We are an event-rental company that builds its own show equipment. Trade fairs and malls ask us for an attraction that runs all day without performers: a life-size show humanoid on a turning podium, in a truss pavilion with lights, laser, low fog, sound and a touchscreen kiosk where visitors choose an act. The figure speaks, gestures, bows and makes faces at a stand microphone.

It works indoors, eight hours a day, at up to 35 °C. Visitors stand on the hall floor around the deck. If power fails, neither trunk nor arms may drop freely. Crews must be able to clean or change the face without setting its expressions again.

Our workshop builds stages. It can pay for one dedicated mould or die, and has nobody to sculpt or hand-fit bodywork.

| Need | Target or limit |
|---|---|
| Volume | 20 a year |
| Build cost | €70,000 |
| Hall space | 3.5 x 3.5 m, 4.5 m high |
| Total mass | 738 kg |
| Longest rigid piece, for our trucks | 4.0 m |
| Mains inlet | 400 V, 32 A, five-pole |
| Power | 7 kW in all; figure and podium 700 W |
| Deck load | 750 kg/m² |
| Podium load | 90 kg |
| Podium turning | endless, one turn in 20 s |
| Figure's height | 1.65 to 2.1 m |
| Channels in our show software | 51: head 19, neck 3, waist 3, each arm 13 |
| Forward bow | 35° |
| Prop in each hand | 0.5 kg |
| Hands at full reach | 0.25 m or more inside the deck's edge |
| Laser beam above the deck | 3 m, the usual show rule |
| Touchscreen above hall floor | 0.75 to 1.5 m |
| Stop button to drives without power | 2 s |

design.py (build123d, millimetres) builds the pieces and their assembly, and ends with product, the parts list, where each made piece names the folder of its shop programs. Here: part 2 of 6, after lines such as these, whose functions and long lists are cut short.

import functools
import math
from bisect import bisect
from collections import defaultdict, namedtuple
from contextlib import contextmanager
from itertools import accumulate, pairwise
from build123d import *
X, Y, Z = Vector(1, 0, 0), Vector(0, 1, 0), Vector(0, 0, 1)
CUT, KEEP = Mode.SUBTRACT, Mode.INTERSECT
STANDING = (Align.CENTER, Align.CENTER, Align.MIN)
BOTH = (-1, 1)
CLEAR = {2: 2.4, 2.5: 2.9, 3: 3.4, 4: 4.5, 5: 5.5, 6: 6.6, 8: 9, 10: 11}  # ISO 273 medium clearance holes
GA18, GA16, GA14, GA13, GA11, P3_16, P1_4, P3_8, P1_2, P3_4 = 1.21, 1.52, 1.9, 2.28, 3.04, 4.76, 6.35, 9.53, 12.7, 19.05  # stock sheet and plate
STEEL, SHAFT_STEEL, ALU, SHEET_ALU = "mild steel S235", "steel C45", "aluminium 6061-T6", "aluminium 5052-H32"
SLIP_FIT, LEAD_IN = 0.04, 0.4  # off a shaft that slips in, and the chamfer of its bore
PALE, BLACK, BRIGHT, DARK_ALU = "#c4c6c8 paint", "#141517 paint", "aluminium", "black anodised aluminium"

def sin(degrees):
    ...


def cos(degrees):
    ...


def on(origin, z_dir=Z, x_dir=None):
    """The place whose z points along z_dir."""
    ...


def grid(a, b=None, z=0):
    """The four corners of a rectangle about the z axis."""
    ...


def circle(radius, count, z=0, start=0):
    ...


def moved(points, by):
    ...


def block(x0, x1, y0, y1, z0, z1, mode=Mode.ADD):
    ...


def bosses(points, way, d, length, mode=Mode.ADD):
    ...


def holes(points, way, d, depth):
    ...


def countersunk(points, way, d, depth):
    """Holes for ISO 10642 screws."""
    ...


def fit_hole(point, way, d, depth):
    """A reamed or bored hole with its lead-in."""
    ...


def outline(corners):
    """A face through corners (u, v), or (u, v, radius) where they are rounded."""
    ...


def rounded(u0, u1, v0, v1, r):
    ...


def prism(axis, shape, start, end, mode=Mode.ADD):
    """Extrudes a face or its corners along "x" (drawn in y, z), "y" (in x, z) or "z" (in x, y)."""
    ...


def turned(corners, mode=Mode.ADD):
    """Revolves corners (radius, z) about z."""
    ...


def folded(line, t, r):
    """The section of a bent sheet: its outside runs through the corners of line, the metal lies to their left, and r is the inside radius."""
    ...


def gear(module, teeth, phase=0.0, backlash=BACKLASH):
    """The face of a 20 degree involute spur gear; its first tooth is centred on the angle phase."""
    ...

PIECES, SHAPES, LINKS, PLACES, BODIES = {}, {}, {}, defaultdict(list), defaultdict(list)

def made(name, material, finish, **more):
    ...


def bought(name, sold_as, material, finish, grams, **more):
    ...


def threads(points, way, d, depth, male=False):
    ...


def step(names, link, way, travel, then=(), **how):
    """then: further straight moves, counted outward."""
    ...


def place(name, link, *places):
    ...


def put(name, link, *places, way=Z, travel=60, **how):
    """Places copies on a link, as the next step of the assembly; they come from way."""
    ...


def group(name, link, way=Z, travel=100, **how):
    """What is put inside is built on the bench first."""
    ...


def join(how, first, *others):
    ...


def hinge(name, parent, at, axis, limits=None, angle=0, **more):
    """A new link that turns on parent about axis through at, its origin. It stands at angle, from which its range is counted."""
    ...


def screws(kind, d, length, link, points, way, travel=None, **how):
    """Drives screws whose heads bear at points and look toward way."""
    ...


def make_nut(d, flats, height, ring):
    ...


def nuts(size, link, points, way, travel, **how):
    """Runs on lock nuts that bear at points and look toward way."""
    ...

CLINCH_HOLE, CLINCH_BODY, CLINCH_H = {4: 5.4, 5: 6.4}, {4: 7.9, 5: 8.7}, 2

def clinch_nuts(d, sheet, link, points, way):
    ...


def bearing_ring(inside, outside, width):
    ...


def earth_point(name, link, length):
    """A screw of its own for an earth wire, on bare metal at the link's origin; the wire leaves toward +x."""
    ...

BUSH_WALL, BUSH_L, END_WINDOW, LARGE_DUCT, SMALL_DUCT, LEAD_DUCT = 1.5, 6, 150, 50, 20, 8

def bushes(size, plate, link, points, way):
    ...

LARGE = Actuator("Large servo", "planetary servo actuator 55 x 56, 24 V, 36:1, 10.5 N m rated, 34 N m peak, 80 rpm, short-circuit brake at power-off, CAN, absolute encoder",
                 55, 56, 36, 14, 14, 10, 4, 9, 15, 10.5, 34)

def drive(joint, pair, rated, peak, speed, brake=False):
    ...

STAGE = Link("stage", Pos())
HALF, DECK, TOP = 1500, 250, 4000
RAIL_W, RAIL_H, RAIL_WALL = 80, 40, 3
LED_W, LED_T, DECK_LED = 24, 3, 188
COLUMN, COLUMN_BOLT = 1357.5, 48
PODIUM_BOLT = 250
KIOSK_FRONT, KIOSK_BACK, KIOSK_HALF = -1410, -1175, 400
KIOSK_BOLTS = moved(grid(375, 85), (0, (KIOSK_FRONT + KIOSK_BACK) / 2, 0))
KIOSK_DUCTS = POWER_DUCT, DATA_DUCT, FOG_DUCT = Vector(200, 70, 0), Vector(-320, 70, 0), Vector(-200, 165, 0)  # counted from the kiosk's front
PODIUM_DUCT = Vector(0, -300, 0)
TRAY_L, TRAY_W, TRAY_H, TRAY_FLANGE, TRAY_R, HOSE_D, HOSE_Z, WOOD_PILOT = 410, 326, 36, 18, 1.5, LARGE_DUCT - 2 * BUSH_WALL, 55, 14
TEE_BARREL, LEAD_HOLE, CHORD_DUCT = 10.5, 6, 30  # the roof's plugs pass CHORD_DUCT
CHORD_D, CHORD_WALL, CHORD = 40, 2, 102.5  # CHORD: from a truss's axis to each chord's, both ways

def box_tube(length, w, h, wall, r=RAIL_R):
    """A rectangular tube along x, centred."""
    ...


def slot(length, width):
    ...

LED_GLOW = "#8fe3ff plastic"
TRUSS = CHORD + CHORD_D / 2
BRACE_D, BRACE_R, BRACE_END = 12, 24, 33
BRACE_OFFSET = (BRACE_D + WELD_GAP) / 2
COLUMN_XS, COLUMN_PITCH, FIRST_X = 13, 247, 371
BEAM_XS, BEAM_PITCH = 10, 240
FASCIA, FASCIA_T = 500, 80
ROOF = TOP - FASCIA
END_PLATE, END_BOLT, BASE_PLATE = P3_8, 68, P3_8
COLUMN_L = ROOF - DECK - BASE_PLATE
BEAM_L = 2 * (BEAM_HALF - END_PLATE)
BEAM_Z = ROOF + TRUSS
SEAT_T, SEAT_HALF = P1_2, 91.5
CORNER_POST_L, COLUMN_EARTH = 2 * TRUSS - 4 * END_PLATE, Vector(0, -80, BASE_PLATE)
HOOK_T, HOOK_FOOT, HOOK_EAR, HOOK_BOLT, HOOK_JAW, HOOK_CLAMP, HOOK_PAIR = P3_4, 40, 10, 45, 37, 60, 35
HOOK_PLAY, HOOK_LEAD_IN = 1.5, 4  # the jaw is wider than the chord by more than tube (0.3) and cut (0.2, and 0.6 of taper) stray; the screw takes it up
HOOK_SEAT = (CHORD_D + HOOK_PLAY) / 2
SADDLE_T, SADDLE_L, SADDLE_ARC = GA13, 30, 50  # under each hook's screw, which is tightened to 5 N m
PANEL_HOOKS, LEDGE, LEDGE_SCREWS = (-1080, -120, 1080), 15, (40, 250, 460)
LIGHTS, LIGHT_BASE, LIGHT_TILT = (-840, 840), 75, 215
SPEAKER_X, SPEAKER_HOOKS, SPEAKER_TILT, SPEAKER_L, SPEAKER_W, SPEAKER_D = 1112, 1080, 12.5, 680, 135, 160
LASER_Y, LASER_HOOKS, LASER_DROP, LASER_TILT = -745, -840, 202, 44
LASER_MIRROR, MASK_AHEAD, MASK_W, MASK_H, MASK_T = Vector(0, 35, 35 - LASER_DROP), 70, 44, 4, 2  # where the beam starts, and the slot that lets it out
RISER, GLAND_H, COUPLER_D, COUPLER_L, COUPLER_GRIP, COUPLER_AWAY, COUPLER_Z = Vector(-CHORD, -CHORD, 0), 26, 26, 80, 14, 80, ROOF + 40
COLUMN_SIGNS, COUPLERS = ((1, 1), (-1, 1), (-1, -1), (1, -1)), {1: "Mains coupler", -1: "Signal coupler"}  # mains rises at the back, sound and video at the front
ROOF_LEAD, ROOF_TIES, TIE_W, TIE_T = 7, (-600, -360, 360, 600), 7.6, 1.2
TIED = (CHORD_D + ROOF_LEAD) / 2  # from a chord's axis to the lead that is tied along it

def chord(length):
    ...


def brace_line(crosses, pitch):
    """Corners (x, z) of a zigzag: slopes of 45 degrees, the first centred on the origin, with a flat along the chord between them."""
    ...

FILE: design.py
def bent_rod(line, d, radius):
    """A rod through the corners (x, z) of line, which starts along z."""
    with BuildPart() as rod:
        with BuildLine(Plane.XZ):
            FilletPolyline(*line, radius=radius)
        with BuildSketch(Plane.XY.offset(line[0][1])):
            with Locations((line[0][0], 0)):
                Circle(d / 2)
        sweep()
    return rod.part


def brace(crosses, pitch):
    return bent_rod(brace_line(crosses, pitch), BRACE_D, BRACE_R)


@made("Column chord", ALU, BRIGHT)
def make_column_chord():
    return chord(COLUMN_L)


@made("Beam chord", ALU, BRIGHT)
def make_beam_chord():
    return chord(BEAM_L)


@made("Corner post", ALU, BRIGHT)
def make_corner_post():
    return chord(CORNER_POST_L)


@made("Column brace", "aluminium 6061-T4", BRIGHT)
def make_column_brace():
    return brace(COLUMN_XS, COLUMN_PITCH)


@made("Beam brace", "aluminium 6061-T4", BRIGHT)
def make_beam_brace():
    return brace(BEAM_XS, BEAM_PITCH)


def truss_plate(t, window, bolt, d, corner, earth=(), duct=SMALL_DUCT):
    with BuildPart() as plate:
        prism("z", rounded(-TRUSS, TRUSS, -TRUSS, TRUSS, corner), 0, t)
        holes([(0, 0, 0)], Z, window, t)
        holes(grid(CHORD), Z, duct, t)  # these also vent the chords while they are welded
        holes(grid(bolt), Z, d, t)
        for p in earth:
            holes([p], -Z, 5, t)
    return plate.part


@made("Column base", ALU, BRIGHT)
def make_column_base():
    return truss_plate(BASE_PLATE, LARGE_DUCT, COLUMN_BOLT, CLEAR[8], CHORD_D / 2, [COLUMN_EARTH])


@made("End plate", ALU, BRIGHT)
def make_end_plate():
    return truss_plate(END_PLATE, END_WINDOW, END_BOLT, CLEAR[10], CHORD_D / 2)


@made("Column head", ALU, BRIGHT)
def make_column_head():
    return truss_plate(END_PLATE, END_WINDOW, END_BOLT, CLEAR[10], CHORD_D / 2)  # its ducts are tapped M20 x 1.5 for a cable gland


@made("Corner plate", ALU, BRIGHT)
def make_corner_plate():
    return truss_plate(END_PLATE, END_WINDOW, END_BOLT, CLEAR[10], 3, duct=CHORD_DUCT)  # it goes on over gland and plug


@bought("Cable gland", "cable gland M20 x 1.5 with strain relief, long thread, insert for one cable to 12 mm or two to 6 mm", "PA6", "black plastic", 12,
        threads=threads([(0, 0, 0)], -Z, SMALL_DUCT, 12, True))
def make_cable_gland():
    with BuildPart() as gland:
        turned([(0, -12), (SMALL_DUCT / 2, -12), (SMALL_DUCT / 2, 0), (11.5, 0), (11.5, GLAND_H, 4), (0, GLAND_H)])
        for z, height in ((0, 5), (12, 8)):
            add(make_nut(SMALL_DUCT, 24, height, 0).moved(Pos(0, 0, z)))
        holes([-Z * 12], Z, 13, GLAND_H + 12)
    return gland.part


def cable_coupler():
    """Plug and socket, locked together, with a cord grip at each end."""
    r, middle = COUPLER_D / 2, COUPLER_L / 2
    side = [(0, COUPLER_GRIP), (6.5, COUPLER_GRIP), (6.5, 0), (r - 3, 0), (r - 3, COUPLER_GRIP), (r, COUPLER_GRIP + 3), (r, middle - 0.5), (r - 0.5, middle)]
    with BuildPart() as coupler:
        turned(side + [(x, COUPLER_L - z) for x, z in side[-2::-1]])
    return coupler.part


@bought("Mains coupler", "locking inline plug and socket d26, 3 poles, 250 V 20 A, with cord grips", "PA6", "black plastic", 55)
def make_mains_coupler():
    return cable_coupler()


@bought("Signal coupler", "locking inline plug and socket d26, keyed, 2 speaker poles and 8 data poles, with cord grips", "PA6", "black plastic", 55)
def make_signal_coupler():
    return cable_coupler()


@bought("Coupler clip", "self-adhesive spring clip for 26 mm conduit", "PA6", "black plastic", 3)
def make_coupler_clip():
    r, wall = COUPLER_D / 2, CHORD - TRUSS
    with BuildPart() as clip:
        Cylinder(r + 1.5, 12)
        block(wall, -r, -4, 4, -6, 6)
        block(wall, wall + 2, -12, 12, -12, 12)
        Cylinder(r, 12, mode=CUT)
        block(0, COUPLER_D, 2 - r, r - 2, -6, 6, CUT)
    return clip.part


@bought("Cable tie", "releasable cable tie 7.6 x 200", "PA6", "black plastic", 3, flexible=True)
def make_cable_tie():
    """Round a chord on z and a lead toward +x; without its lock."""
    slant = math.degrees(math.acos((CHORD_D - ROOF_LEAD) / 2 / TIED))
    with BuildPart() as tie:
        for grow, mode in ((TIE_T, Mode.ADD), (0, CUT)):
            big, small = CHORD_D / 2 + grow, ROOF_LEAD / 2 + grow
            with BuildSketch():
                Circle(big)
                with Locations((TIED, 0)):
                    Circle(small)
                Polygon(*[(x + r * cos(slant), s * r * sin(slant)) for s in BOTH for x, r in ((0, big), (TIED, small))[::-s]], align=None)
            extrude(amount=TIE_W / 2, both=True, mode=mode)
    return tie.part


@made("Beam seat", ALU, BRIGHT)
def make_beam_seat():
    with BuildPart() as seat:  # welded between two chords, for the cross beam
        prism("z", rounded(-TRUSS, TRUSS, -SEAT_HALF, SEAT_HALF, 3), -SEAT_T, 0)
        holes([(0, 0, 0)], -Z, 100, SEAT_T)
        holes(grid(END_BOLT), -Z, 10, SEAT_T)
    return seat.part


def truss(link, kind, length, first_x, low_plate, low_t, high_plate):
    """Welds four chords along z from 0 to length, two braces in each face, and a plate on each end."""
    plate = put(low_plate, link, Pos(0, 0, -low_t))
    chords = put(f"{kind} chord", link, *[Pos(p) for p in circle(CHORD * math.sqrt(2), 4, start=-135)])
    join("weld", plate, *chords)
    for k in range(4):
        face = link.at(Rot(0, 0, 90 * k) * Pos(0, -CHORD, first_x))
        for s in BOTH:
            join("weld", put(f"{kind} brace", face, Pos(0, s * BRACE_OFFSET) * Rot(0, 0, 90 + 90 * s), travel=length), chords[k], chords[(k + 1) % 4])
    top = put(high_plate, link, Pos(0, 0, length))
    join("weld", top, *chords)
    return plate, top, chords


@made("Hook", ALU, DARK_ALU)
def make_hook():
    """The chord lies along z and comes in from +x; the foot is at -y."""
    facet = lambda along: (HOOK_JAW * cos(HOOK_CLAMP) + along * sin(HOOK_CLAMP), HOOK_JAW * sin(HOOK_CLAMP) - along * cos(HOOK_CLAMP))
    seat, lip = Vector(cos(HOOK_CLAMP), sin(HOOK_CLAMP), 0) * HOOK_PLAY / 2, facet(12)[0]  # the screw presses the chord on the seat's far side
    jaw = [(seat.X, HOOK_SEAT), (lip - HOOK_LEAD_IN, HOOK_SEAT), (lip + HOOK_LEAD_IN, HOOK_SEAT + 2 * HOOK_PLAY)]
    with BuildPart() as hook:
        prism("z", [(-56, -HOOK_FOOT), (facet(12)[0], -HOOK_FOOT), facet(12), facet(-12), (-34, facet(-12)[1], 24), (-34, HOOK_EAR - HOOK_FOOT, 3), (-56, HOOK_EAR - HOOK_FOOT)], -HOOK_T / 2, HOOK_T / 2)
        holes([seat - Z * HOOK_T], Z, 2 * HOOK_SEAT, 2 * HOOK_T)
        prism("z", [(x, seat.Y + s * y) for s in BOTH for x, y in jaw[::s]], -HOOK_T, HOOK_T, CUT)
        with Locations(Rot(0, 0, HOOK_CLAMP)):
            with Locations((CHORD_D / 2 + SADDLE_T + 0.6, 0)):
                Box(10, 21, HOOK_T, align=(Align.MAX, Align.CENTER, Align.CENTER), mode=CUT)  # the saddle's seat
        holes([(*facet(0), 0)], -Vector(cos(HOOK_CLAMP), sin(HOOK_CLAMP), 0), 8, HOOK_JAW - 15)
        holes([(-HOOK_BOLT, -HOOK_FOOT, 0)], Y, CLEAR[8], HOOK_EAR)
    return hook.part


def curved(inside, t, z0, z1, angle, middle=0, mode=Mode.ADD):
    """A part of a tube about z, centred on the angle middle."""
    revolve(Rot(0, 0, middle - angle / 2) * (Plane.XZ * outline(rounded(inside, inside + t, z0, z1, 0))), Axis.Z, angle, mode=mode)


@made("Hook saddle", STEEL, "zinc steel")
def make_hook_saddle():
    with BuildPart() as saddle:
        curved(CHORD_D / 2, SADDLE_T, -SADDLE_L / 2, SADDLE_L / 2, SADDLE_ARC)
    return saddle.part


def hooks(link, along):
    """Clamps hooks on a chord that lies along the link's z."""
    put("Hook", link, *[Pos(0, 0, z) for z in along], way=-X, travel=70)
    out = Vector(cos(HOOK_CLAMP), sin(HOOK_CLAMP), 0)
    for z in along:
        put("Hook saddle", link, Pos(0, 0, z) * Rot(0, 0, HOOK_CLAMP), way=-Z if z % BEAM_PITCH > BEAM_PITCH / 2 else Z, travel=SADDLE_L - 4, then=[out * 60])  # from between the braces
    screws("Cap", 8, 20, link, [out * (CHORD_D / 2 + SADDLE_T + 20) + Z * z for z in along], out, 100)


def hook_bolts(link, along):
    screws("Cap", 8, 20, link, [(-HOOK_BOLT, HOOK_EAR - HOOK_FOOT, z) for z in along], Y)


PANEL_THREADS = [(x, 0, 2 * CHORD + CHORD_D / 2 + HOOK_BOLT) for x in PANEL_HOOKS]
LEDGE_THREADS = [(s * (HALF + LEDGE / 2), GA16 - FASCIA_T, z) for s in BOTH for z in LEDGE_SCREWS]
TILE_T = 12


@bought("LED tiles", "LED modules 250 x 250 with holding magnet feet, set of 24, 5 V", "PC and magnet", "#04222f plastic", 12000)
def make_led_tiles():
    with BuildPart() as tiles:
        block(-HALF, HALF, -FASCIA_T, TILE_T - FASCIA_T, 0, FASCIA)
    return tiles.part


@bought("LED panel", "LED video cabinet 3000 x 500 x 80 with supplies and receiver, 230 V, 900 W", "steel", "#1b1c1e paint", 24000, threads=threads(PANEL_THREADS, -Y, 8, 14) + threads(LEDGE_THREADS, Y, 4, 10))
def make_led_panel():
    with BuildPart() as panel:
        block(-HALF, HALF, -FASCIA_T, 0, 0, FASCIA)
        block(-HALF - LEDGE, HALF + LEDGE, GA16 - FASCIA_T, -FASCIA_T / 2, 0, FASCIA)
        block(-HALF, HALF, -FASCIA_T, TILE_T - FASCIA_T, 0, FASCIA, CUT)
        for k in range(6):
            prism("y", rounded(k * FASCIA - HALF + 35, (k + 1) * FASCIA - HALF - 35, 35, 220, 15), -25, 0, CUT)  # the cabinets' backs
        holes(PANEL_THREADS, -Y, 8, 14)
        holes(LEDGE_THREADS, Y, 4, 10)
    return panel.part


@made("Fascia corner", SHEET_ALU, "#2a2a2b paint")
def make_fascia_corner():
    with BuildPart() as cover:
        prism("z", folded([(0.3, -FASCIA_T), (FASCIA_T, -FASCIA_T), (FASCIA_T, -0.3)], GA16, FASCIA_T - LEDGE - GA16), 0, FASCIA)
        holes([(LEDGE / 2, -FASCIA_T, z) for z in LEDGE_SCREWS], Y, CLEAR[4], GA16)
        holes([(FASCIA_T, -LEDGE / 2, z) for z in LEDGE_SCREWS], -X, CLEAR[4], GA16)
    return cover.part


# Lights and speakers have their origin under the chord, which runs along x, and the stage's middle toward +y.
MOVING_LIGHT = "LED moving-head beam light 230 V, 150 W, DMX, with pan and tilt motors"
HANGER_THREADS = [(s * HOOK_PAIR, HOOK_BOLT, 0) for s in BOTH]


@bought("Moving light base", MOVING_LIGHT, "steel and ABS", "#2c2d30 plastic", 2400, threads=threads(HANGER_THREADS, -Z, 8, 14))
def make_moving_light_base():
    with BuildPart() as base:
        block(-92, 92, -65, 65, -LIGHT_BASE, 0)
        fillet(base.edges(), 8)
        for s in BOTH:
            prism("z", rounded(s * 85, s * 112, -45, 45, 10), -48, -32)  # handles
            prism("z", rounded(s * 92, s * 103, -34, 34, 3), -48, -32, CUT)
        prism("y", rounded(-40, 40, -55, -22, 3), -65, -63, CUT)  # display
        holes([(0, 0, -LIGHT_BASE)], Z, 40.1, 20)
        holes(HANGER_THREADS, -Z, 8, 14)
    return base.part


@bought("Moving light yoke", MOVING_LIGHT, "steel and ABS", "#3a3b3e plastic", 1200)
def make_moving_light_yoke():
    top = LIGHT_TILT - LIGHT_BASE - 4
    with BuildPart() as yoke:
        prism("y", [(-92, -34, 20), (-92, top, 35), (92, top, 35), (92, -34, 20), (57, -34), (57, top - 36, 25), (-57, top - 36, 25), (-57, -34)], -42, 42)
        prism("x", [(-34, -34, 30), (34, -34, 30), (42, top), (-42, top)], -92, 92, KEEP)
        bosses([(0, 0, top)], Z, 40, 23.9)
        holes([(-72, 0, 0)], X, 20.1, 144)
    return yoke.part


@bought("Moving light head", MOVING_LIGHT, "aluminium and ABS", "#3a3b3e plastic", 1700)
def make_moving_light_head():
    with BuildPart() as head:
        turned([(0, -80), (40, -80), (42, -88), (48, -88), (54, -20, 80), (54, 68, 34), (0, 68)])
        bosses([(-71.9, 0, 0)], X, 20, 143.8)
    return head.part


@bought("Stage speaker", "column loudspeaker 135 x 160 x 680, 8 ohm, 250 W, with flying bracket", "plywood and steel", "#1f2022 paint", 8500,
        threads=threads(HANGER_THREADS, -Z, 8, 12))
def make_stage_speaker():
    """Its bracket lets the cabinet slide sideways; both are set toward the nearer column."""
    return stage_speaker(SPEAKER_X - SPEAKER_HOOKS)


@bought("Stage speaker left", "column loudspeaker 135 x 160 x 680, 8 ohm, 250 W, with flying bracket", "plywood and steel", "#1f2022 paint", 8500,
        threads=threads(HANGER_THREADS, -Z, 8, 12))
def make_stage_speaker_left():
    return stage_speaker(SPEAKER_HOOKS - SPEAKER_X)


def stage_speaker(x):
    with BuildPart() as speaker:
        with Locations(Pos(x, -215, -75) * Rot(SPEAKER_TILT, 0, 0)):
            Box(SPEAKER_W, SPEAKER_D, SPEAKER_L, align=(Align.CENTER, Align.MIN, Align.MAX))
            with Locations((0, 0, -8)):
                Box(SPEAKER_W - 14, 2, SPEAKER_L - 16, align=(Align.CENTER, Align.MIN, Align.MAX), mode=CUT)  # grille
        block(-48, 48, -150, 60, -12, 0)
        block(x - 15, x + 15, -150, -110, -70, 0)
        holes(HANGER_THREADS, -Z, 8, 12)
    return speaker.part


LASER_THREADS = [(s * (CHORD + HOOK_BOLT), LASER_HOOKS - LASER_Y, 0) for s in BOTH]


# The case hangs tilted, but the beam leaves its upper back through a hood with a fixed mask, whose lower edge is level with the scanner's mirror: no ray falls.
# The fan lies 3.06 m or more above the deck, rises 3.3 degrees at most and spreads 17.5 each way, clear of lights, truss and fascia, to a matt wall behind the stage
@bought("Laser projector", "RGB show laser 2 W, 230 V, class 4, with key switch, interlock, shutter, tilt switch, masked hood and pinned yoke", "aluminium", "#2c2d30 paint", 5200,
        threads=threads(LASER_THREADS, -Z, 8, 12))
def make_laser_projector():
    _, y, z = LASER_MIRROR
    mask, half = y + MASK_AHEAD, MASK_W / 2
    with BuildPart() as laser:
        with Locations(Pos(0, 0, -LASER_DROP) * Rot(LASER_TILT, 0, 0)):
            Box(180, 130, 240)
        block(-half - 12, half + 12, y - 15, mask, z - 15, z + 20)  # hood
        block(-half - 9, half + 9, y, mask - MASK_T, z - 12, z + 17, CUT)
        block(-half, half, y, mask, z, z + MASK_H, CUT)
        for s in BOTH:
            prism("x", [(-16, 0), (16, 0), (16, -LASER_DROP - 16, 15), (-16, -LASER_DROP - 16, 15)], s * 90, s * 96)
            bosses([(s * 96, 0, -LASER_DROP)], X * s, 24, 12)
        block(-96, 96, LASER_HOOKS - LASER_Y, 16, -12, 0)
        block(-160, 160, LASER_HOOKS - LASER_Y - 16, LASER_HOOKS - LASER_Y + 16, -12, 0)
        holes(LASER_THREADS, -Z, 8, 12)
    return laser.part


def moving_light(hanger, number):
    pan = hinge(f"light {number} pan", hanger, (0, 0, -LIGHT_TILT), Z, (-270, 270))
    tilt = hinge(f"light {number} tilt", pan, (0, 0, 0), X, (-110, 110))
    parts = place("Moving light base", hanger) + place("Moving light yoke", pan) + place("Moving light head", tilt)
    step(parts, hanger, -Z, 60)
    drive(pan, parts[:2], 1.2, 2, 200)
    drive(tilt, parts[1:], 1.2, 2, 200)

def build_pavilion():
    sides, corner_walls = [STAGE.at(Rot(0, 0, 90 * k)) for k in range(4)], []
    for k, side in enumerate(sides):
        foot = side.at(Pos(COLUMN, COLUMN, DECK + BASE_PLATE))
        with group(f"column {k + 1}", STAGE):
            base, *_ = truss(foot, "Column", COLUMN_L, FIRST_X - DECK - BASE_PLATE, "Column base", BASE_PLATE, "Column head")
            bushes("Small", base, foot, [RISER - Z * BASE_PLATE], -Z)
            put("Cable gland", foot, Pos(RISER + Z * (COLUMN_L + END_PLATE)), travel=15)
            if k == 3:  # the rest of the truss is bolted to this column, bare on bare
                earth_point("truss", foot.at(on(COLUMN_EARTH - Z * BASE_PLATE, Z, Y)), 10)
        screws("Cap", 8, 45, foot, grid(COLUMN_BOLT), Z)
        head = side.at(Pos(COLUMN, COLUMN, BEAM_Z))
        with group(f"roof corner {k + 1}", STAGE):
            walls = [put("Corner plate", head, on(way * TRUSS, way, Z), way=way) for way in (-X, -Y)]
            decks = [put("Corner plate", head, Pos(0, 0, z), way=X) for z in (END_PLATE - TRUSS, TRUSS - 2 * END_PLATE)]
            corner_walls.append(walls[0])
            post = put("Corner post", head, Pos(CHORD, CHORD, -CORNER_POST_L / 2), way=X)
            for plate in decks:
                join("weld", plate, post, *walls)
            for plate, way, reach in zip([*walls, decks[1]], (-X, -Y, Z), (TRUSS, TRUSS, TRUSS - 2 * END_PLATE)):
                bushes("Window", plate, head, [way * reach], -way)
        screws("Cap", 10, 35, head, grid(END_BOLT, z=-TRUSS), -Z)
        nuts("ISO7040 M10", head, grid(END_BOLT, z=2 * END_PLATE - TRUSS), Z, 20)
    for k, side in enumerate([*sides, sides[1].at(Pos(0, COLUMN))]):
        beam = side.at(on((-BEAM_L / 2, -COLUMN, BEAM_Z), X, Y))
        with group(f"beam {k + 1}", STAGE, travel=300):
            *plates, chords = truss(beam, "Beam", BEAM_L, (BEAM_L - (BEAM_XS - 1) * BEAM_PITCH) / 2, "End plate", END_PLATE, "End plate")
            if k in (0, 2):
                join("weld", put("Beam seat", side, on((0, TRUSS + END_PLATE - COLUMN, BEAM_Z), Y, X), way=Y), *chords[1:3])
            if k < 4:
                bushes("Window", plates[0], beam, [(0, 0, 0)], Z)
                bushes("Window", plates[1], beam, [Z * BEAM_L], -Z)
                join("tie", chords[1], *put("Cable tie", side, *[on((x, CHORD - COLUMN, BEAM_Z - CHORD), X, Z - Y) for x in ROOF_TIES], travel=0, in_place="tied"))
        for p in grid(END_BOLT):
            for end, way in ((p, Z), (p + Z * BEAM_L, -Z)):
                screws("Cap", 10, 35 if k < 4 else 25, beam, [end], way, then=[-p])
                if k < 4:
                    nuts("ISO7040 M10", beam, [end - way * 2 * END_PLATE], -way, 20)
    for side, (_, y), wall in zip(sides, COLUMN_SIGNS, corner_walls):  # through the corner's open side, before the fascia hides it
        coupler, out = RISER + Vector(COLUMN, COLUMN, COUPLER_Z), X * (2 * TRUSS + COUPLER_D)
        clip = put("Coupler clip", side, Pos(coupler + Z * (COUPLER_GRIP + 14)), way=X, travel=5, then=[Z * 50, out])
        join("glue", wall, clip)
        join("clamp", clip, put(COUPLERS[y], side, Pos(coupler), travel=40, then=[out]))
    under = ROOF + CHORD_D / 2 - HOOK_FOOT
    for k, side in enumerate(sides):
        rail = side.at(on((0, CHORD - COLUMN, ROOF + CHORD_D / 2), -X, -Y))
        along = [x + s * HOOK_PAIR for x in (*LIGHTS, *((-SPEAKER_HOOKS, SPEAKER_HOOKS) if k == 0 else ())) for s in BOTH]
        hooks(rail, along)
        for j, x in enumerate(LIGHTS):
            moving_light(side.at(Pos(x, CHORD - COLUMN, under)), 2 * k + j + 1)
        if k == 0:
            put("Stage speaker", side, Pos(SPEAKER_HOOKS, CHORD - COLUMN, under), way=-Z)
            put("Stage speaker left", side, Pos(-SPEAKER_HOOKS, CHORD - COLUMN, under), way=-Z)
        hook_bolts(rail, along)
    rails = [STAGE.at(on((s * CHORD, LASER_HOOKS, ROOF + CHORD_D / 2), Y * s, -X * s)) for s in BOTH]
    for rail in rails:
        hooks(rail, [0])
    put("Laser projector", STAGE, Pos(0, LASER_Y, under), way=-Z)
    for rail in rails:
        hook_bolts(rail, [0])
    for side in sides:
        rail = side.at(on((0, -COLUMN - CHORD, BEAM_Z + CHORD), X, -Z))
        hooks(rail, PANEL_HOOKS)
        panel = put("LED panel", side, Pos(0, -HALF, ROOF), way=-Y)
        hook_bolts(rail, PANEL_HOOKS)
        join("magnet", panel, put("LED tiles", side, Pos(0, -HALF, ROOF), way=-Y))
    for side in sides:
        corner = side.at(Pos(HALF, -HALF, ROOF))
        put("Fascia corner", corner, way=X - Y)
        screws("Button", 4, 8, corner, [(LEDGE / 2, -FASCIA_T, z) for z in LEDGE_SCREWS], -Y)
        screws("Button", 4, 8, corner, [(FASCIA_T, -LEDGE / 2, z) for z in LEDGE_SCREWS], X)


# ================================================================ the kiosk, with its origin on the deck at the middle of its front

KIOSK_T, KIOSK_R, KIOSK_RETURN, KIOSK_CHIN, KIOSK_SLOPE, KIOSK_LED, KIOSK_SHELF = GA14, 3, 30, 588, 62, 430, 340
KIOSK_D = KIOSK_BACK - KIOSK_FRONT - KIOSK_T
KIOSK_IN, KIOSK_WELD = KIOSK_HALF - KIOSK_T, 0.1
KIOSK_TALL = 1010
SCREEN = on((0, 0, KIOSK_CHIN), (0, -sin(KIOSK_SLOPE), cos(KIOSK_SLOPE)), X)
SCREEN_W, SCREEN_H, SCREEN_T, SCREEN_BEZEL, SCREEN_LIP = 820, 503, 32, 18, 1
VESA = moved(grid(100), (0, SCREEN_H / 2, 0))  # VESA 200
# The shelf parts the wet bay below, with the fog machine and its fluid
DOOR_LOW = 427  # the door begins above the subwoofer; a cover closes the back below it
COVER_SCREWS, DOOR_SCREWS = ([(s * (KIOSK_HALF - 18), KIOSK_D, z) for s in BOTH for z in heights] for heights in ((60, 390), (470, 940)))
STOP_AT, INLET_AT = Vector(KIOSK_HALF, 150, 650), Vector(KIOSK_HALF, 150, 520)
INLET_SCREWS, COVER_DUCT = grid(30), Vector(260, 0, 390)
KIOSK_EARTH, DOOR_EARTH = Vector(335, 30, 0), Vector(300, 0, 600)
HATCH_AT, HATCH_W, HATCH_H, HATCH_SCREWS = Vector(KIOSK_HALF, 115, 171), 186, 298, grid(70, 159)  # the canister comes out here
SHELF_TOP, BOX_FOOT, BOX_FEET = KIOSK_SHELF + KIOSK_T, 4, [Vector(s * 112, 0, 0) for s in BOTH]
BOX_AT, BOX_SIZE, BOX_WINDOW = Vector(60, 167, SHELF_TOP), Vector(200, 130, 220), (-88, 88, 105, 208)  # the distribution box, whose switches look out through the door
FOGGER_AT, CANISTER_AT, FOG_MOUTH = Vector(0, 115, KIOSK_T), Vector(295, 115, KIOSK_T), 40
# The computer and the three controllers are screwed between two uprights, with air all round each. A fan in the door blows over the computer's fins,
# and the air leaves by the upper vents: 80 m3/h carry the bay's 230 W off at 9 K
RACK_AT, RACK_W, RACK_D, RACK_FOOT, RACK_WINDOW = Vector(-180, 110, SHELF_TOP), 200, 130, 28, 76
COMPUTER_H, COMPUTER_FIN, CONTROLLER_H, RACK_LOW, COMPUTER_AIR, CONTROLLER_AIR = 70, 20, 44, 14, 50, 16
UNIT_ZS = [RACK_LOW, *(RACK_LOW + COMPUTER_H + COMPUTER_AIR + k * (CONTROLLER_H + CONTROLLER_AIR) for k in range(3))]
RACK_H, RACK_FEET = UNIT_ZS[-1] + CONTROLLER_H, grid(84, 45)
UNIT_SCREWS = {s: [Vector(s * RACK_W / 2, t * 52, CONTROLLER_H / 2) for t in BOTH] for s in BOTH}
FAN_AT, FAN_W, FAN_T, FAN_SCREWS = Vector(RACK_AT.X, 0, 495), 120, 25, grid(52.5)


@made("Kiosk body", STEEL, BLACK)
def make_kiosk_body():
    back, rise = KIOSK_D - KIOSK_R - KIOSK_T, math.tan(math.radians(KIOSK_SLOPE))
    with BuildPart() as body:
        prism("z", folded([(KIOSK_RETURN - KIOSK_HALF, KIOSK_D), (-KIOSK_HALF, KIOSK_D), (-KIOSK_HALF, 0), (KIOSK_HALF, 0), (KIOSK_HALF, KIOSK_D), (KIOSK_HALF - KIOSK_RETURN, KIOSK_D)], KIOSK_T, KIOSK_R), 0, KIOSK_TALL)
        prism("x", [(0, 0), (KIOSK_D, 0), (KIOSK_D, KIOSK_TALL), (min(back, (KIOSK_TALL - KIOSK_CHIN) / rise), KIOSK_TALL), (10, KIOSK_CHIN + 10 * rise), (10, KIOSK_CHIN), (0, KIOSK_CHIN)], -KIOSK_HALF, KIOSK_HALF, KEEP)
        holes(COVER_SCREWS + DOOR_SCREWS, -Y, CLINCH_HOLE[4], KIOSK_T)
        prism("x", rounded(HATCH_AT.Y - HATCH_W / 2, HATCH_AT.Y + HATCH_W / 2, HATCH_AT.Z - HATCH_H / 2, HATCH_AT.Z + HATCH_H / 2, 8), KIOSK_IN, KIOSK_HALF, CUT)
        holes([HATCH_AT + Vector(0, p.X, p.Y) for p in HATCH_SCREWS], -X, CLINCH_HOLE[4], KIOSK_T)
        holes([STOP_AT], -X, 22.3, KIOSK_T)
        holes([INLET_AT], -X, 60.3, KIOSK_T)
        holes([INLET_AT + Vector(0, p.X, p.Y) for p in INLET_SCREWS], -X, CLEAR[4], KIOSK_T)
        holes([(KIOSK_HALF, 200, KIOSK_LED)], -X, LEAD_HOLE, KIOSK_T)
    return body.part


def kiosk_plate():
    prism("z", rounded(KIOSK_WELD - KIOSK_IN, KIOSK_IN - KIOSK_WELD, KIOSK_T + KIOSK_WELD, KIOSK_D - KIOSK_T - KIOSK_WELD, KIOSK_R + 1), 0, KIOSK_T)
    holes([POWER_DUCT, DATA_DUCT], Z, LARGE_DUCT, KIOSK_T)


@made("Kiosk floor", STEEL, BLACK)
def make_kiosk_floor():
    with BuildPart() as floor:
        kiosk_plate()
        holes([FOG_DUCT], Z, LARGE_DUCT, KIOSK_T)
        holes(moved(KIOSK_BOLTS, -Y * KIOSK_FRONT), Z, CLEAR[8], KIOSK_T)
    return floor.part


@made("Kiosk shelf", STEEL, BLACK)
def make_kiosk_shelf():
    with BuildPart() as shelf:
        kiosk_plate()
        holes([KIOSK_EARTH, *moved(BOX_FEET, BOX_AT - Z * SHELF_TOP)], Z, CLINCH_HOLE[5], KIOSK_T)
        holes(moved(RACK_FEET, RACK_AT - Z * SHELF_TOP), Z, CLEAR[5], KIOSK_T)
    return shelf.part


@made("Rack upright", STEEL, BLACK)
def make_rack_upright():
    """The left one, about the middle of the rack."""
    out = -RACK_W / 2 - KIOSK_T
    with BuildPart() as upright:
        prism("y", folded([(out, RACK_H), (out, 0), (out + RACK_FOOT, 0)], KIOSK_T, KIOSK_R), -RACK_D / 2, RACK_D / 2)
        prism("x", rounded(-RACK_WINDOW / 2, RACK_WINDOW / 2, RACK_LOW + 2, RACK_H - 12, 8), out, out + KIOSK_T, CUT)  # for leads and air
        holes([p + Z * z for p in UNIT_SCREWS[-1] for z in UNIT_ZS], -X, CLEAR[4], KIOSK_T)
        holes(RACK_FEET[:2], Z, CLINCH_HOLE[5], KIOSK_T)
    return upright.part


@made("Screen tray", STEEL, BLACK)
def make_screen_tray():
    with BuildPart() as tray:
        prism("z", rounded(KIOSK_WELD - KIOSK_IN, KIOSK_IN - KIOSK_WELD, 30, 460, 3), -KIOSK_T, 0)
        holes(VESA, -Z, CLEAR[6], KIOSK_T)
        holes([(0, SCREEN_H / 2, 0)], -Z, 120, KIOSK_T)
    return tray.part


def kiosk_back(low, high, screw_points):
    prism("y", rounded(KIOSK_R - KIOSK_HALF, KIOSK_HALF - KIOSK_R, low, high, 3), 0, KIOSK_T)
    holes(moved(screw_points, -Y * KIOSK_D), Y, CLEAR[4], KIOSK_T)


@made("Kiosk door", STEEL, BLACK)
def make_kiosk_door():
    with BuildPart() as door:
        kiosk_back(DOOR_LOW, KIOSK_TALL + 15, DOOR_SCREWS)
        for x, z in ((s * 150, z) for z in range(700, 900, 25) for s in BOTH):
            prism("y", Pos(x, z) * slot(200, 8), 0, KIOSK_T, CUT)  # vents
        for z in range(-48, 49, 12):
            prism("y", Pos(FAN_AT.X, FAN_AT.Z + z) * slot(2 * math.isqrt(58 ** 2 - z ** 2), 8), 0, KIOSK_T, CUT)  # the fan's grille
        holes([FAN_AT + Vector(p.X, 0, p.Y) for p in FAN_SCREWS], Y, CLEAR[4], KIOSK_T)
        prism("y", Pos(BOX_AT.X, BOX_AT.Z) * outline(rounded(*BOX_WINDOW, 3)), 0, KIOSK_T, CUT)
        holes([DOOR_EARTH], Y, CLINCH_HOLE[5], KIOSK_T)
    return door.part


@made("Kiosk cover", STEEL, BLACK)
def make_kiosk_cover():
    with BuildPart() as cover:
        kiosk_back(2, DOOR_LOW - 2, COVER_SCREWS)
        holes([COVER_DUCT], Y, LARGE_DUCT, KIOSK_T)
    return cover.part


@made("Kiosk hatch", STEEL, BLACK)
def make_kiosk_hatch():
    with BuildPart() as hatch:
        prism("z", rounded(-HATCH_W / 2 - 10, HATCH_W / 2 + 10, -HATCH_H / 2 - 19, HATCH_H / 2 + 19, 6), 0, KIOSK_T)
        holes(HATCH_SCREWS, Z, CLEAR[4], KIOSK_T)
        for y in range(-120, 121, 24):
            prism("z", Pos(0, y) * slot(140, 8), 0, KIOSK_T, CUT)  # the fog machine draws its air here
    return hatch.part


@bought("Touchscreen", "touch monitor 36 inch, 230 V, 70 W, VESA 200", "aluminium and glass", "#303234 paint", 11000, threads=threads(VESA, Z, 6, 12))
def make_touchscreen():
    with BuildPart() as screen:
        block(-SCREEN_W / 2, SCREEN_W / 2, 0, SCREEN_H, 0, SCREEN_T)
        chamfer(screen.edges().group_by(Axis.Z)[-1], 4)
        block(SCREEN_BEZEL - SCREEN_W / 2, SCREEN_W / 2 - SCREEN_BEZEL, SCREEN_BEZEL, SCREEN_H - SCREEN_BEZEL, SCREEN_T - 3 - SCREEN_LIP, SCREEN_T, CUT)
        holes(VESA, Z, 6, 12)
    return screen.part


@bought("Touchscreen glass", "touch monitor 36 inch, 230 V, 70 W, VESA 200", "glass", "#07304a plastic", 2700)
def make_touchscreen_glass():
    with BuildPart() as glass:
        edge = SCREEN_BEZEL + 1.5
        block(edge - SCREEN_W / 2, SCREEN_W / 2 - edge, edge, SCREEN_H - edge, SCREEN_T - 3 - SCREEN_LIP, SCREEN_T - SCREEN_LIP)
    return glass.part


@bought("Kiosk light strip", "self-adhesive LED strip 24 V, 10 W/m, 24 x 3, 1.26 m", "silicone", LED_GLOW, 115)
def make_kiosk_light_strip():
    out = KIOSK_HALF + LED_T
    with BuildPart() as strip:
        prism("z", folded([(-out, KIOSK_D - 5), (-out, -LED_T), (out, -LED_T), (out, KIOSK_D - 5)], LED_T, KIOSK_R + KIOSK_T), -LED_W / 2, LED_W / 2)
    return strip.part


def appliance(w, d, h, r=5):
    """A bought unit in a plain case, with a recessed panel toward +y."""
    with BuildPart() as case:
        prism("z", rounded(-w / 2, w / 2, -d / 2, d / 2, r), 0, h)
        prism("y", rounded(r + 3 - w / 2, w / 2 - r - 3, 6, h - 6, 2), d / 2 - 2, d / 2, CUT)
    return case.part


@bought("Subwoofer", "active subwoofer 800 x 340 x 355, 230 V, 600 W, with two amplifier outputs", "plywood", "#222325 paint", 27000)
def make_subwoofer():
    return appliance(800, 335, 355, 10)


@bought("Fog machine", "fog machine 230 V, 900 W, DMX, with blower, 47 mm hose elbow, thermostat and thermal fuse", "steel", "#202020 paint", 4600)
def make_fog_machine():
    mouth, r = FOG_DUCT - FOGGER_AT + Z * (FOG_MOUTH + KIOSK_T), 40
    with BuildPart() as machine:
        add(appliance(280, 170, 150))
        with BuildLine():
            FilletPolyline(mouth, mouth + Z * 70, mouth + Vector(70, 0, 70), radius=r)
        with BuildSketch(Plane(mouth)):
            Circle(HOSE_D / 2 - 1.5)
        sweep()
    return machine.part


@bought("Fog canister", "canister of fog fluid, 5 l", "HDPE", "white plastic", 5300)
def make_fog_canister():
    with BuildPart() as canister:
        prism("z", rounded(-64, 64, -85, 85, 20), 0, 260)
        bosses([(0, 40, 260)], Z, 45, 25)
    return canister.part


@bought("Distribution box", "three-phase distribution box 380 V 32 A with lockable isolator, breakers, RCD, timed safety relay and 24 V 200 W supply", "ABS", "grey plastic", 3800)
def make_distribution_box():
    w, face, (_, _, low, high) = BOX_SIZE.X / 2, BOX_SIZE.Y / 2, BOX_WINDOW
    with BuildPart() as box:
        prism("z", rounded(-w, w, -face, face, 5), 0, BOX_SIZE.Z)
        prism("z", rounded(-w - 22, w + 22, -12, 12, 3), 0, BOX_FOOT)
        holes(BOX_FEET, Z, CLEAR[5], BOX_FOOT)
        prism("y", rounded(*BOX_WINDOW, 3), face - 16, face, CUT)
        bosses([(-58, face - 16, (low + high) / 2)], Y, 44, 14)  # isolator
        for x in range(-24, 67, 18):
            block(x, x + 16, face - 16, face - 6, (low + high) / 2 - 22, (low + high) / 2 + 22)  # breakers and RCD
    return box.part


UNIT_THREADS = [t for s, points in UNIT_SCREWS.items() for t in threads(points, -X * s, 4, 8)]


def rack_unit(depth, height):
    add(appliance(RACK_W, depth, height))
    for s, points in UNIT_SCREWS.items():
        holes(points, -X * s, 4, 8)


@bought("Show computer", "fanless show computer 230 V, 90 W, with video processor and finned top", "aluminium", DARK_ALU, 2600, threads=UNIT_THREADS)
def make_show_computer():
    with BuildPart() as computer:
        rack_unit(180, COMPUTER_H - COMPUTER_FIN)
        for x in range(-90, 91, 10):
            block(x - 1, x + 1, -90, 90, COMPUTER_H - COMPUTER_FIN, COMPUTER_H)
    return computer.part


@bought("Show controller", "half-rack show unit, 230 V, 15 W (audio mixer, DMX converter or laser controller)", "steel", "#202020 paint", 1100, threads=UNIT_THREADS)
def make_show_controller():
    with BuildPart() as controller:
        rack_unit(150, CONTROLLER_H)
    return controller.part


@bought("Kiosk fan", "axial fan 120 x 120 x 25, 24 V, 5 W, 170 m3/h free, with M4 inserts", "PBT-GF30", "black plastic", 160, threads=threads(FAN_SCREWS, Z, 4, 8))
def make_kiosk_fan():
    with BuildPart() as fan:  # without its blades
        prism("z", rounded(-FAN_W / 2, FAN_W / 2, -FAN_W / 2, FAN_W / 2, 6), 0, FAN_T)
        holes([(0, 0, 0)], Z, FAN_W - 4, FAN_T)
        bosses([Z * 3], Z, 42, FAN_T - 3)
        block(-FAN_W / 2, FAN_W / 2, -2, 2, FAN_T - 3, FAN_T)
        block(-2, 2, -FAN_W / 2, FAN_W / 2, FAN_T - 3, FAN_T)
        holes(FAN_SCREWS, Z, 4, 8)
    return fan.part


STOP_BUTTON = "latching mushroom stop switch for a 22 mm hole, 2 NC, with ring nut"


@bought("Stop button", STOP_BUTTON, "PA6", "red plastic", 60, threads=[{"male": True, "d": 22, "pitch": 1.5, "from": [0, 0, -13], "to": [0, 0, 0]}])
def make_stop_button():
    with BuildPart() as button:
        turned([(0, -47), (10, -47), (10, -13), (11, -13), (11, 0), (14.7, 0), (14.7, 11), (9, 11), (9, 20), (20, 20), (20, 39, 9), (0, 39)])
    return button.part


@bought("Stop button nut", STOP_BUTTON, "PA6", "black plastic", 3, threads=[{"male": False, "d": 22, "pitch": 1.5, "from": [0, 0, 0], "to": [0, 0, 6]}])
def make_stop_button_nut():
    return bearing_ring(22, 29, 6)


@bought("Mains inlet", "flanged CEE appliance inlet 32 A, 400 V, five poles", "PA6", "#2a2224 plastic", 260, threads=threads(INLET_SCREWS, Z, 4, 8))
def make_mains_inlet():
    with BuildPart() as inlet:
        turned([(0, -20), (30, -20), (30, 0), (32, 0), (32, 40), (29, 40), (29, 8), (0, 8)])
        prism("z", rounded(-37.5, 37.5, -37.5, 37.5, 7), 0, 8)
        bosses(circle(15, 5, 8), Z, 6, 26)
        holes(INLET_SCREWS, Z, 4, 8)
    return inlet.part


def build_kiosk():
    kiosk = STAGE.at(Pos(0, KIOSK_FRONT, DECK))
    screen, hatch = kiosk.at(SCREEN), kiosk.at(on(HATCH_AT, X, Y))
    with group("kiosk", STAGE):
        body = put("Kiosk body", kiosk)
        shelf = put("Kiosk shelf", kiosk, Pos(0, 0, KIOSK_SHELF), way=-Z, travel=KIOSK_SHELF + 20)
        floor = put("Kiosk floor", kiosk, way=-Z, travel=20)
        clinch_nuts(4, body, kiosk, moved(COVER_SCREWS + DOOR_SCREWS, -Y * KIOSK_T), -Y)
        clinch_nuts(4, body, hatch, moved(HATCH_SCREWS, -Z * KIOSK_T), -Z)
        clinch_nuts(5, shelf, kiosk, [KIOSK_EARTH + Z * SHELF_TOP], Z)
        clinch_nuts(5, shelf, kiosk, moved(BOX_FEET, BOX_AT - Z * KIOSK_T), -Z)
        earth_point("kiosk", kiosk.at(on(KIOSK_EARTH + Z * (SHELF_TOP + CLINCH_H), Z, Y)), 6)
        join("weld", body, floor, shelf, put("Screen tray", screen))  # stitch welds inside
        bushes("Large", floor, kiosk, moved(KIOSK_DUCTS, Z * KIOSK_T), Z)
        bushes("Large", shelf, kiosk, moved([POWER_DUCT, DATA_DUCT], Z * SHELF_TOP), Z)
    screws("Button", 8, 20, STAGE, moved(KIOSK_BOLTS, Z * (DECK + KIOSK_T)), Z)
    monitor = place("Touchscreen", screen) + place("Touchscreen glass", screen)
    step(monitor, screen, Z, 60)
    join("glue", *monitor)
    screws("Button", 6, 10, screen, moved(VESA, -Z * KIOSK_T), -Z, 250)
    stop, inlet = kiosk.at(on(STOP_AT, X, Y)), kiosk.at(on(INLET_AT, X, Y))
    put("Stop button", stop)
    put("Stop button nut", stop, Pos(0, 0, -KIOSK_T - 6), way=-Z, travel=50, then=[X * 150])
    put("Mains inlet", inlet)
    screws("Button", 4, 8, inlet, moved(INLET_SCREWS, -Z * KIOSK_T), -Z, 45, then=[X * 200])
    rack = kiosk.at(Pos(RACK_AT))
    with group("show rack", rack, Y, 250):
        for s in BOTH:
            side = rack.at(Rot(0, 0, 90 + 90 * s))
            with group(f"rack upright {len(PLACES['Rack upright']) + 1}", side, -X, 40):
                clinch_nuts(5, put("Rack upright", side), side, moved(RACK_FEET[:2], Z * KIOSK_T), Z)
            if s < 0:
                for z in UNIT_ZS:
                    put("Show computer" if z == RACK_LOW else "Show controller", rack, Pos(0, 0, z), way=X)
            screws("Button", 4, 8, rack, [p + Vector(s * KIOSK_T, 0, z) for p in UNIT_SCREWS[s] for z in UNIT_ZS], X * s)
    screws("Button", 5, 8, rack, moved(RACK_FEET, -Z * KIOSK_T), -Z, then=[Y * 250])
    join("rests", put("Fog machine", kiosk, Pos(FOGGER_AT), way=Y, travel=250), floor)
    put("Distribution box", kiosk, Pos(BOX_AT), travel=8, then=[Y * 250])
    screws("Button", 5, 10, kiosk, moved(BOX_FEET, BOX_AT + Z * BOX_FOOT), Z, then=[Y * 250])
    back = kiosk.at(Pos(0, KIOSK_D))
    with group("kiosk cover", kiosk, Y, 60):
        bushes("Large", put("Kiosk cover", back), back, [COVER_DUCT + Y * KIOSK_T], Y)
    with group("kiosk door", kiosk, Y, 60):
        clinch_nuts(5, put("Kiosk door", back), back, [DOOR_EARTH], -Y)
        earth_point("door", back.at(on(DOOR_EARTH - Y * CLINCH_H, -Y, -Z)), 6)
        fan = back.at(on(FAN_AT, -Y, X))
        put("Kiosk fan", fan)
        screws("Button", 4, 8, fan, moved(FAN_SCREWS, -Z * KIOSK_T), -Z)
    screws("Button", 4, 6, kiosk, moved(COVER_SCREWS + DOOR_SCREWS, Y * KIOSK_T), Y)
    join("rests", put("Fog canister", kiosk, Pos(CANISTER_AT), travel=26, then=[X * 200]), floor)
    put("Kiosk hatch", hatch)
    screws("Button", 4, 6, hatch, moved(HATCH_SCREWS, Z * KIOSK_T), Z)
    join("glue", put("Kiosk light strip", kiosk, Pos(0, 0, KIOSK_LED), travel=0, in_place="wound"), body)
    join("rests", put("Subwoofer", STAGE, Pos(0, KIOSK_BACK + 175, DECK)), "Kiosk panel-1")


# ================================================================ the podium, with its origin on the deck

PODIUM_H, DRUM_D, TABLE_D, TABLE_GAP, PODIUM_LED = 250, 860, 800, 3, 198
PODIUM_BASE, TABLE_T, DRUM_T, RIM_T = P3_16, P1_4, GA16, GA11
SLEW = "bolted crossed roller bearing 115 x 240 x 28, static 135 kN"
SLEW_BORE, SLEW_D, SLEW_H, SLEW_RACE, SLEW_SINK = 115, 240, 28, 178, 8.6
SLEW_INNER, SLEW_OUTER = circle(139 / 2, 6, start=30), circle(217 / 2, 6)
SLEW_PIN = 6
SLEW_PINS = circle((SLEW_D + SLEW_PIN + SLIP_FIT) / 2, 3, start=90)  # they centre the outer ring, and are reamed in one jig with the servo's seat
GEAR_MODULE, PINION_TEETH, WHEEL_TEETH, GEAR_FACE = 1.5, 28, 210, P1_2
WHEEL_BACKLASH = 0.25  # lets the centres close by 0.45; ring, hub, wheel and servo together stray by 0.25
WHEEL_Z = PODIUM_H - TABLE_T - 2 * P1_2
SHELF_Z = WHEEL_Z - LARGE.length
SHIM_T = GA11
HUB_H = LARGE.length - SLEW_H - SHIM_T
HUB_SPIGOT = SLEW_BORE / 2 - 0.03  # centres the hub in the bearing's bore
WHEEL_BORE = 110
WHEEL_SPIGOT = WHEEL_BORE / 2 - 0.1  # and the wheel on the hub
HUB_SECTION = [(50, -4), (HUB_SPIGOT - 0.8, -4), (HUB_SPIGOT, -3.2), (HUB_SPIGOT, 0), (81, 0), (82, 1),
               (82, HUB_H - 1), (81, HUB_H), (WHEEL_SPIGOT, HUB_H), (WHEEL_SPIGOT, HUB_H + 3.2), (WHEEL_SPIGOT - 0.8, HUB_H + 4), (50, HUB_H + 4)]
PODIUM_SERVO = Vector(0, GEAR_MODULE * (PINION_TEETH + WHEEL_TEETH) / 2, 0)
PILLAR_W, PILLARS = 40, grid(130)
PILLAR_L = SHELF_Z - P3_8 - PODIUM_BASE
SLIP_D, SLIP_SCREWS = 25, circle(17.5, 3)
SUPPLY_AT, SUPPLY_SCREWS, SUPPLY_EAR = Vector(0, 305, 0), grid(122, 40), 2
LOGIC_AT, LOGIC_SIZE, LOGIC_SCREWS = Vector(355, 0, 0), Vector(63, 150, 32), [Vector(0, s * 83, 0) for s in BOTH]  # the logic's own supply
CONTROL_AT, CONTROL_SCREWS = Vector(260, 0, 0), [Vector(0, s * 90, 0) for s in BOTH]
SENSOR_AT, SENSOR_GAP, SENSOR_L, PODIUM_EARTH = Vector(0, -140, 0), 1, 75, Vector(-80, -148, 0)
# A hatch at the back leads to supply and servo, and one on the far side to contactor, breakers and logic supply. Angles count from +x, heights from the drum's foot
DRUM_HATCHES, OPENING, OPENING_Z, HATCH_LAP, HATCH_ARC, DRUM_SEAM = (0, 90), 40, (26, 160), 15, 46, 45
HATCH_FIXINGS = [(s * (OPENING + HATCH_ARC) / 4, z) for s in BOTH for z in (40, 146)]
HATCH_VENTS, VENT_ARC, VENT_H = [(angle, z) for angle in range(-12, 13, 8) for z in range(50, 140, 16)], 6, 6
STRIP_LEAD = (135, 168)
CLIP_H, MIC_LEAD, MIC_CLIPS = 8, 5, (140, 220, 300)  # the microphone's lead is clipped under the table, above the gears
LIFTING_HOLE, LIFTING_D = Vector(375 * cos(150), 375 * sin(150), 0), 16  # for a hook that lifts the table's edge
LEG_X, LEG_Y = 108, 36
FOOT_BOLTS = [Vector(x, y, 0) for x, y in ((-17, -35), (17, -35), (0, 68))]
MIC_AT, MIC_SCREWS, MIC_POLE, MIC_WALL, MIC_POLE_L = Vector(0, -360, 0), circle(24, 3, start=90), 16, 2, 1500


@made("Podium base", STEEL, BLACK)
def make_podium_base():
    with BuildPart() as base:
        Cylinder(DRUM_D / 2, PODIUM_BASE, align=STANDING)
        holes(grid(PODIUM_BOLT), Z, CLEAR[8], PODIUM_BASE)
        holes([PODIUM_DUCT], Z, LARGE_DUCT, PODIUM_BASE)
        holes([(0, 0, 0)], Z, 180, PODIUM_BASE)
        holes([PODIUM_SERVO], Z, 70, PODIUM_BASE)  # the key's way to the servo's screws
        holes(moved(SUPPLY_SCREWS, SUPPLY_AT) + moved(CONTROL_SCREWS, CONTROL_AT) + moved(LOGIC_SCREWS, LOGIC_AT), Z, 4, PODIUM_BASE)
    return base.part


@made("Podium pillar", STEEL, BLACK)
def make_podium_pillar():
    with BuildPart() as pillar:
        box_tube(PILLAR_L, PILLAR_W, PILLAR_W, RAIL_WALL, 2 * RAIL_WALL)
    return pillar.part


@made("Podium shelf", STEEL, BLACK)
def make_podium_shelf():
    with BuildPart() as shelf:
        prism("z", [(-160, -160, 15), (160, -160, 15), (160, 160, 15), (40, 215, 15), (-40, 215, 15), (-160, 160, 15)], 0, P3_8)
        holes(SLEW_OUTER, Z, 8, P3_8)
        holes([(0, 0, 0)], Z, SLIP_D + 0.5, P3_8)
        holes(SLIP_SCREWS, Z, 4, P3_8)
        holes(moved(grid(LARGE.back), PODIUM_SERVO), Z, CLEAR[4], P3_8)
        fit_hole(PODIUM_SERVO + Z * P3_8, -Z, LARGE.spigot, P3_8)
        for p in SLEW_PINS:
            fit_hole(p + Z * P3_8, -Z, SLEW_PIN, P3_8)
        holes([SENSOR_AT], Z, 12.5, P3_8)
        holes([PODIUM_EARTH], Z, 5, P3_8)
    return shelf.part


def on_drum(angle, z, radius=DRUM_D / 2):
    """The place on the drum's outside whose z points outward."""
    out = Vector(cos(angle), sin(angle), 0)
    return on(out * radius + Z * z, out, Z)


def drum_holes(spots, d, radius=DRUM_D / 2):
    with Locations(*[on_drum(angle, z, radius) for angle, z in spots]):
        Cylinder(d / 2, 4 * DRUM_T, mode=CUT)


@made("Podium drum", STEEL, "#2b2b2d paint")
def make_podium_drum():
    with BuildPart() as drum:
        turned(rounded(DRUM_D / 2 - DRUM_T, DRUM_D / 2, 0, PODIUM_H - PODIUM_BASE - RIM_T, 0))
        drum_holes([STRIP_LEAD], LEAD_DUCT)
        for middle in DRUM_HATCHES:
            curved(DRUM_D / 2 - 5, 10, *OPENING_Z, OPENING, middle, CUT)
            drum_holes([(middle + angle, z) for angle, z in HATCH_FIXINGS], CLINCH_HOLE[4])
    return drum.part


@made("Podium hatch", STEEL, "#2b2b2d paint")
def make_podium_hatch():
    with BuildPart() as hatch:
        curved(DRUM_D / 2, DRUM_T, OPENING_Z[0] - HATCH_LAP, OPENING_Z[1] + HATCH_LAP, HATCH_ARC)
        drum_holes(HATCH_FIXINGS, CLEAR[4])
        for angle, z in HATCH_VENTS:
            curved(DRUM_D / 2 - 5, 10, z, z + VENT_H, VENT_ARC, angle, CUT)  # air for the supply's fan
    return hatch.part


@made("Podium rim", STEEL, "#2b2b2d paint")
def make_podium_rim():
    return bearing_ring(TABLE_D + 2 * TABLE_GAP, DRUM_D, RIM_T)


@bought("Podium light strip", "self-adhesive LED strip 24 V, 10 W/m, 24 x 3, 2.7 m", "silicone", LED_GLOW, 250)
def make_podium_light_strip():
    return bearing_ring(DRUM_D, DRUM_D + 2 * LED_T, LED_W)


@made("Bearing shim", STEEL, "zinc steel")
def make_bearing_shim():
    with BuildPart() as shim:  # lifts the inner ring clear of the shelf
        turned(rounded(SLEW_RACE / 2 + 5, SLEW_D / 2 - 1, 0, SHIM_T, 0))
        holes(SLEW_OUTER, Z, CLEAR[8], SHIM_T)
    return shim.part


@bought("Slewing bearing outer", SLEW, "bearing steel", "steel", 3700)
def make_slewing_bearing_outer():
    r = SLEW_RACE / 2
    with BuildPart() as ring:
        turned([(r + 1, 0), (SLEW_D / 2, 0), (SLEW_D / 2, SLEW_H), (r + 1, SLEW_H), (r + 1, 21), (r + 8, 14), (r + 1, 7)])
        holes(SLEW_OUTER, Z, CLEAR[8], SLEW_H)
        holes(moved(SLEW_OUTER, Z * SLEW_H), -Z, 14, SLEW_SINK)
    return ring.part


@bought("Slewing bearing inner", SLEW, "bearing steel", "steel", 3100, threads=threads(SLEW_INNER, Z, 8, SLEW_H))
def make_slewing_bearing_inner():
    r = SLEW_RACE / 2
    with BuildPart() as ring:
        turned([(SLEW_BORE / 2, 0), (r + 0.9, 0), (r + 0.9, 7), (r + 7.9, 14), (r + 0.9, 21), (r + 0.9, SLEW_H), (SLEW_BORE / 2, SLEW_H)])
        holes(SLEW_INNER, Z, 8, SLEW_H)  # each ring has twelve holes, of which every second is used and drawn
    return ring.part


@made("Podium hub", ALU, BRIGHT)
def make_podium_hub():
    with BuildPart() as hub:
        turned(HUB_SECTION)
        holes(SLEW_INNER, Z, CLEAR[8], HUB_H)
    return hub.part

@made("Podium wheel", ALU, BRIGHT)
def make_podium_wheel():
    with BuildPart() as wheel:
        prism("z", gear(GEAR_MODULE, WHEEL_TEETH, 90, WHEEL_BACKLASH), 0, P1_2)
        holes([(0, 0, 0)], Z, WHEEL_BORE, P1_2)
        holes(SLEW_INNER, Z, CLEAR[8], P1_2)
        holes(circle(106, 6), Z, 36, P1_2)
        holes([SENSOR_AT], Z, 14, P1_2)  # the home mark
    return wheel.part


@made("Table spacer", ALU, BRIGHT)
def make_table_spacer():
    with BuildPart() as spacer:
        turned(rounded(50, 86, 0, P1_2, 0))
        holes(SLEW_INNER, Z, CLEAR[8], P1_2)
        block(40, 100, -12, 12, 0, P1_2, CUT)  # the harness's way to the left leg
    return spacer.part


@made("Turntable", STEEL, "#2b2b2d paint")
def make_turntable():
    with BuildPart() as table:
        Cylinder(TABLE_D / 2, TABLE_T, align=STANDING)
        countersunk(moved(SLEW_INNER, Z * TABLE_T), -Z, 8, TABLE_T)
        holes([p + X * s * LEG_X for p in FOOT_BOLTS for s in BOTH], Z, 6, TABLE_T)
        prism("z", Pos(LEG_X - 8, LEG_Y) * slot(SMALL_DUCT + 16, SMALL_DUCT), 0, TABLE_T, CUT)  # for the harness, under the left foot
        holes(moved(MIC_SCREWS, MIC_AT), Z, 5, TABLE_T)
        holes([MIC_AT], Z, 11, TABLE_T)
        holes([LIFTING_HOLE], Z, LIFTING_D, TABLE_T)
    return table.part


@bought("Hole plug", "blanking plug for a 16 mm hole", "rubber EPDM", "black rubber", 1)
def make_hole_plug():
    r = LIFTING_D / 2
    with BuildPart() as plug:
        turned([(0, -BUSH_L), (r - 0.5, -BUSH_L), (r + 0.1, 1 - BUSH_L), (r + 0.1, 0), (r + 2, 0), (r + 2, 1.5, 1), (0, 1.5)])
    return plug.part


def pinion(a, module, face):
    with BuildPart() as wheel:
        prism("z", gear(module, PINION_TEETH, 180 / PINION_TEETH), 0, face)
        fit_hole((0, 0, 0), Z, a.pilot, face)
        holes(grid(a.out), Z, CLEAR[a.screw], face)
    return wheel.part


@made("Large pinion", SHAFT_STEEL, "blackened steel")
def make_large_pinion():
    return pinion(LARGE, GEAR_MODULE, GEAR_FACE)


@bought("Slip ring", "capsule slip ring 25 x 60, 2 x 25 A, 2 x 5 A and 12 signal ways", "aluminium", DARK_ALU, 120)
def make_slip_ring():
    with BuildPart() as ring:
        turned([(0, -50), (SLIP_D / 2, -50), (SLIP_D / 2, 0), (22, 0), (22, 3), (6, 3), (6, 10), (0, 10)])
        holes(SLIP_SCREWS, Z, CLEAR[4], 3)
    return ring.part


@bought("Home sensor", "inductive proximity switch M12 x 1, 75 long, 24 V, 4 mm on steel, 1.6 mm on aluminium", "brass", "steel", 35,
        threads=[{"male": True, "d": 12, "pitch": 1, "from": [0, 0, 0], "to": [0, 0, -SENSOR_L]}])
def make_home_sensor():
    with BuildPart() as sensor:
        bosses([(0, 0, 0)], -Z, 12, SENSOR_L)
    return sensor.part


@bought("Power supply", "switch-mode supply with fan and mounting brackets, 110 to 230 V in, 24 V 25 A 600 W out, constant-current limit at 28 A", "aluminium", BRIGHT, 1050)
def make_power_supply():
    with BuildPart() as supply:
        block(-112.5, 112.5, -62, 62, 0, 41)
        block(-130, 130, -50, 50, 0, SUPPLY_EAR)
        block(95.5, 112.5, -50, 50, 20, 41, CUT)  # terminals
        holes([(-50, 0, 41)], -Z, 60, 2)  # fan
        holes(SUPPLY_SCREWS, Z, CLEAR[4], SUPPLY_EAR)
    return supply.part


@bought("Logic supply", "enclosed switch-mode supply with mounting ears, 110 to 230 V in, 24 V 5 A 120 W out", "aluminium", BRIGHT, 520)
def make_logic_supply():
    w, d, h = LOGIC_SIZE
    with BuildPart() as supply:
        prism("z", rounded(-w / 2, w / 2, -d / 2, d / 2, 3), 0, h)
        prism("z", rounded(-15, 15, -d / 2 - 15, d / 2 + 15, 3), 0, SUPPLY_EAR)
        holes(LOGIC_SCREWS, Z, CLEAR[4], SUPPLY_EAR)
    return supply.part


@bought("Drive contactor", "enclosed DC contactor 24 V coil, 40 A, with terminals and four electronic breakers: 22 A, 7 A, 3 A, 1.5 A", "ABS", "grey plastic", 480)
def make_drive_contactor():
    with BuildPart() as box:
        prism("z", rounded(-40, 40, -78, 78, 5), 0, 70)
        prism("z", rounded(-15, 15, -100, 100, 5), 0, 4)
        bosses([(40, y, 45) for y in (-45, -15, 15, 45)], X, 14, 8)  # the breakers' buttons look at the hatch
        holes(CONTROL_SCREWS, Z, CLEAR[4], 4)
    return box.part


@bought("Cable clip", "self-adhesive cable clip for 5 mm, 19 x 19", "PA6", "black plastic", 1)
def make_cable_clip():
    with BuildPart() as clip:  # closed
        block(-9.5, 9.5, -9.5, 9.5, -1, 0)
        prism("y", rounded(-4, 4, -CLIP_H, 0, 0), -4, 4)
        holes([(0, -4, -CLIP_H / 2)], Y, MIC_LEAD, 8)
    return clip.part


@made("Microphone foot", STEEL, BLACK)
def make_microphone_foot():
    with BuildPart() as foot:
        Cylinder(34, P1_4, align=STANDING)
        holes([(0, 0, 0)], Z, MIC_POLE + 0.3, P1_4)
        holes(MIC_SCREWS, Z, CLEAR[5], P1_4)
    return foot.part


@made("Microphone pole", STEEL, "#26272a paint")
def make_microphone_pole():
    return bearing_ring(MIC_POLE - 2 * MIC_WALL, MIC_POLE, MIC_POLE_L)


@bought("Microphone", "dynamic vocal microphone, ribbed case, with swivel and clamp for a 16 mm pole", "zinc", "#4a4b4e paint", 620)
def make_microphone():
    with BuildPart() as microphone:
        with Locations(Pos(0, 0, 80) * Rot(-8, 0, 0)):
            Box(66, 66, 108)
        fillet(microphone.edges(), 22)
        with Locations(Pos(0, 0, 84) * Rot(-8, 0, 0)):
            with PolarLocations(33, 4):
                with GridLocations(0, 9, 1, 3):
                    Box(5, 3.5, 62, mode=CUT)
        turned([(MIC_POLE / 2, -20), (12, -20), (12, 10), (18, 32), (0, 32), (0, 0), (MIC_POLE / 2, 0)])
    return microphone.part
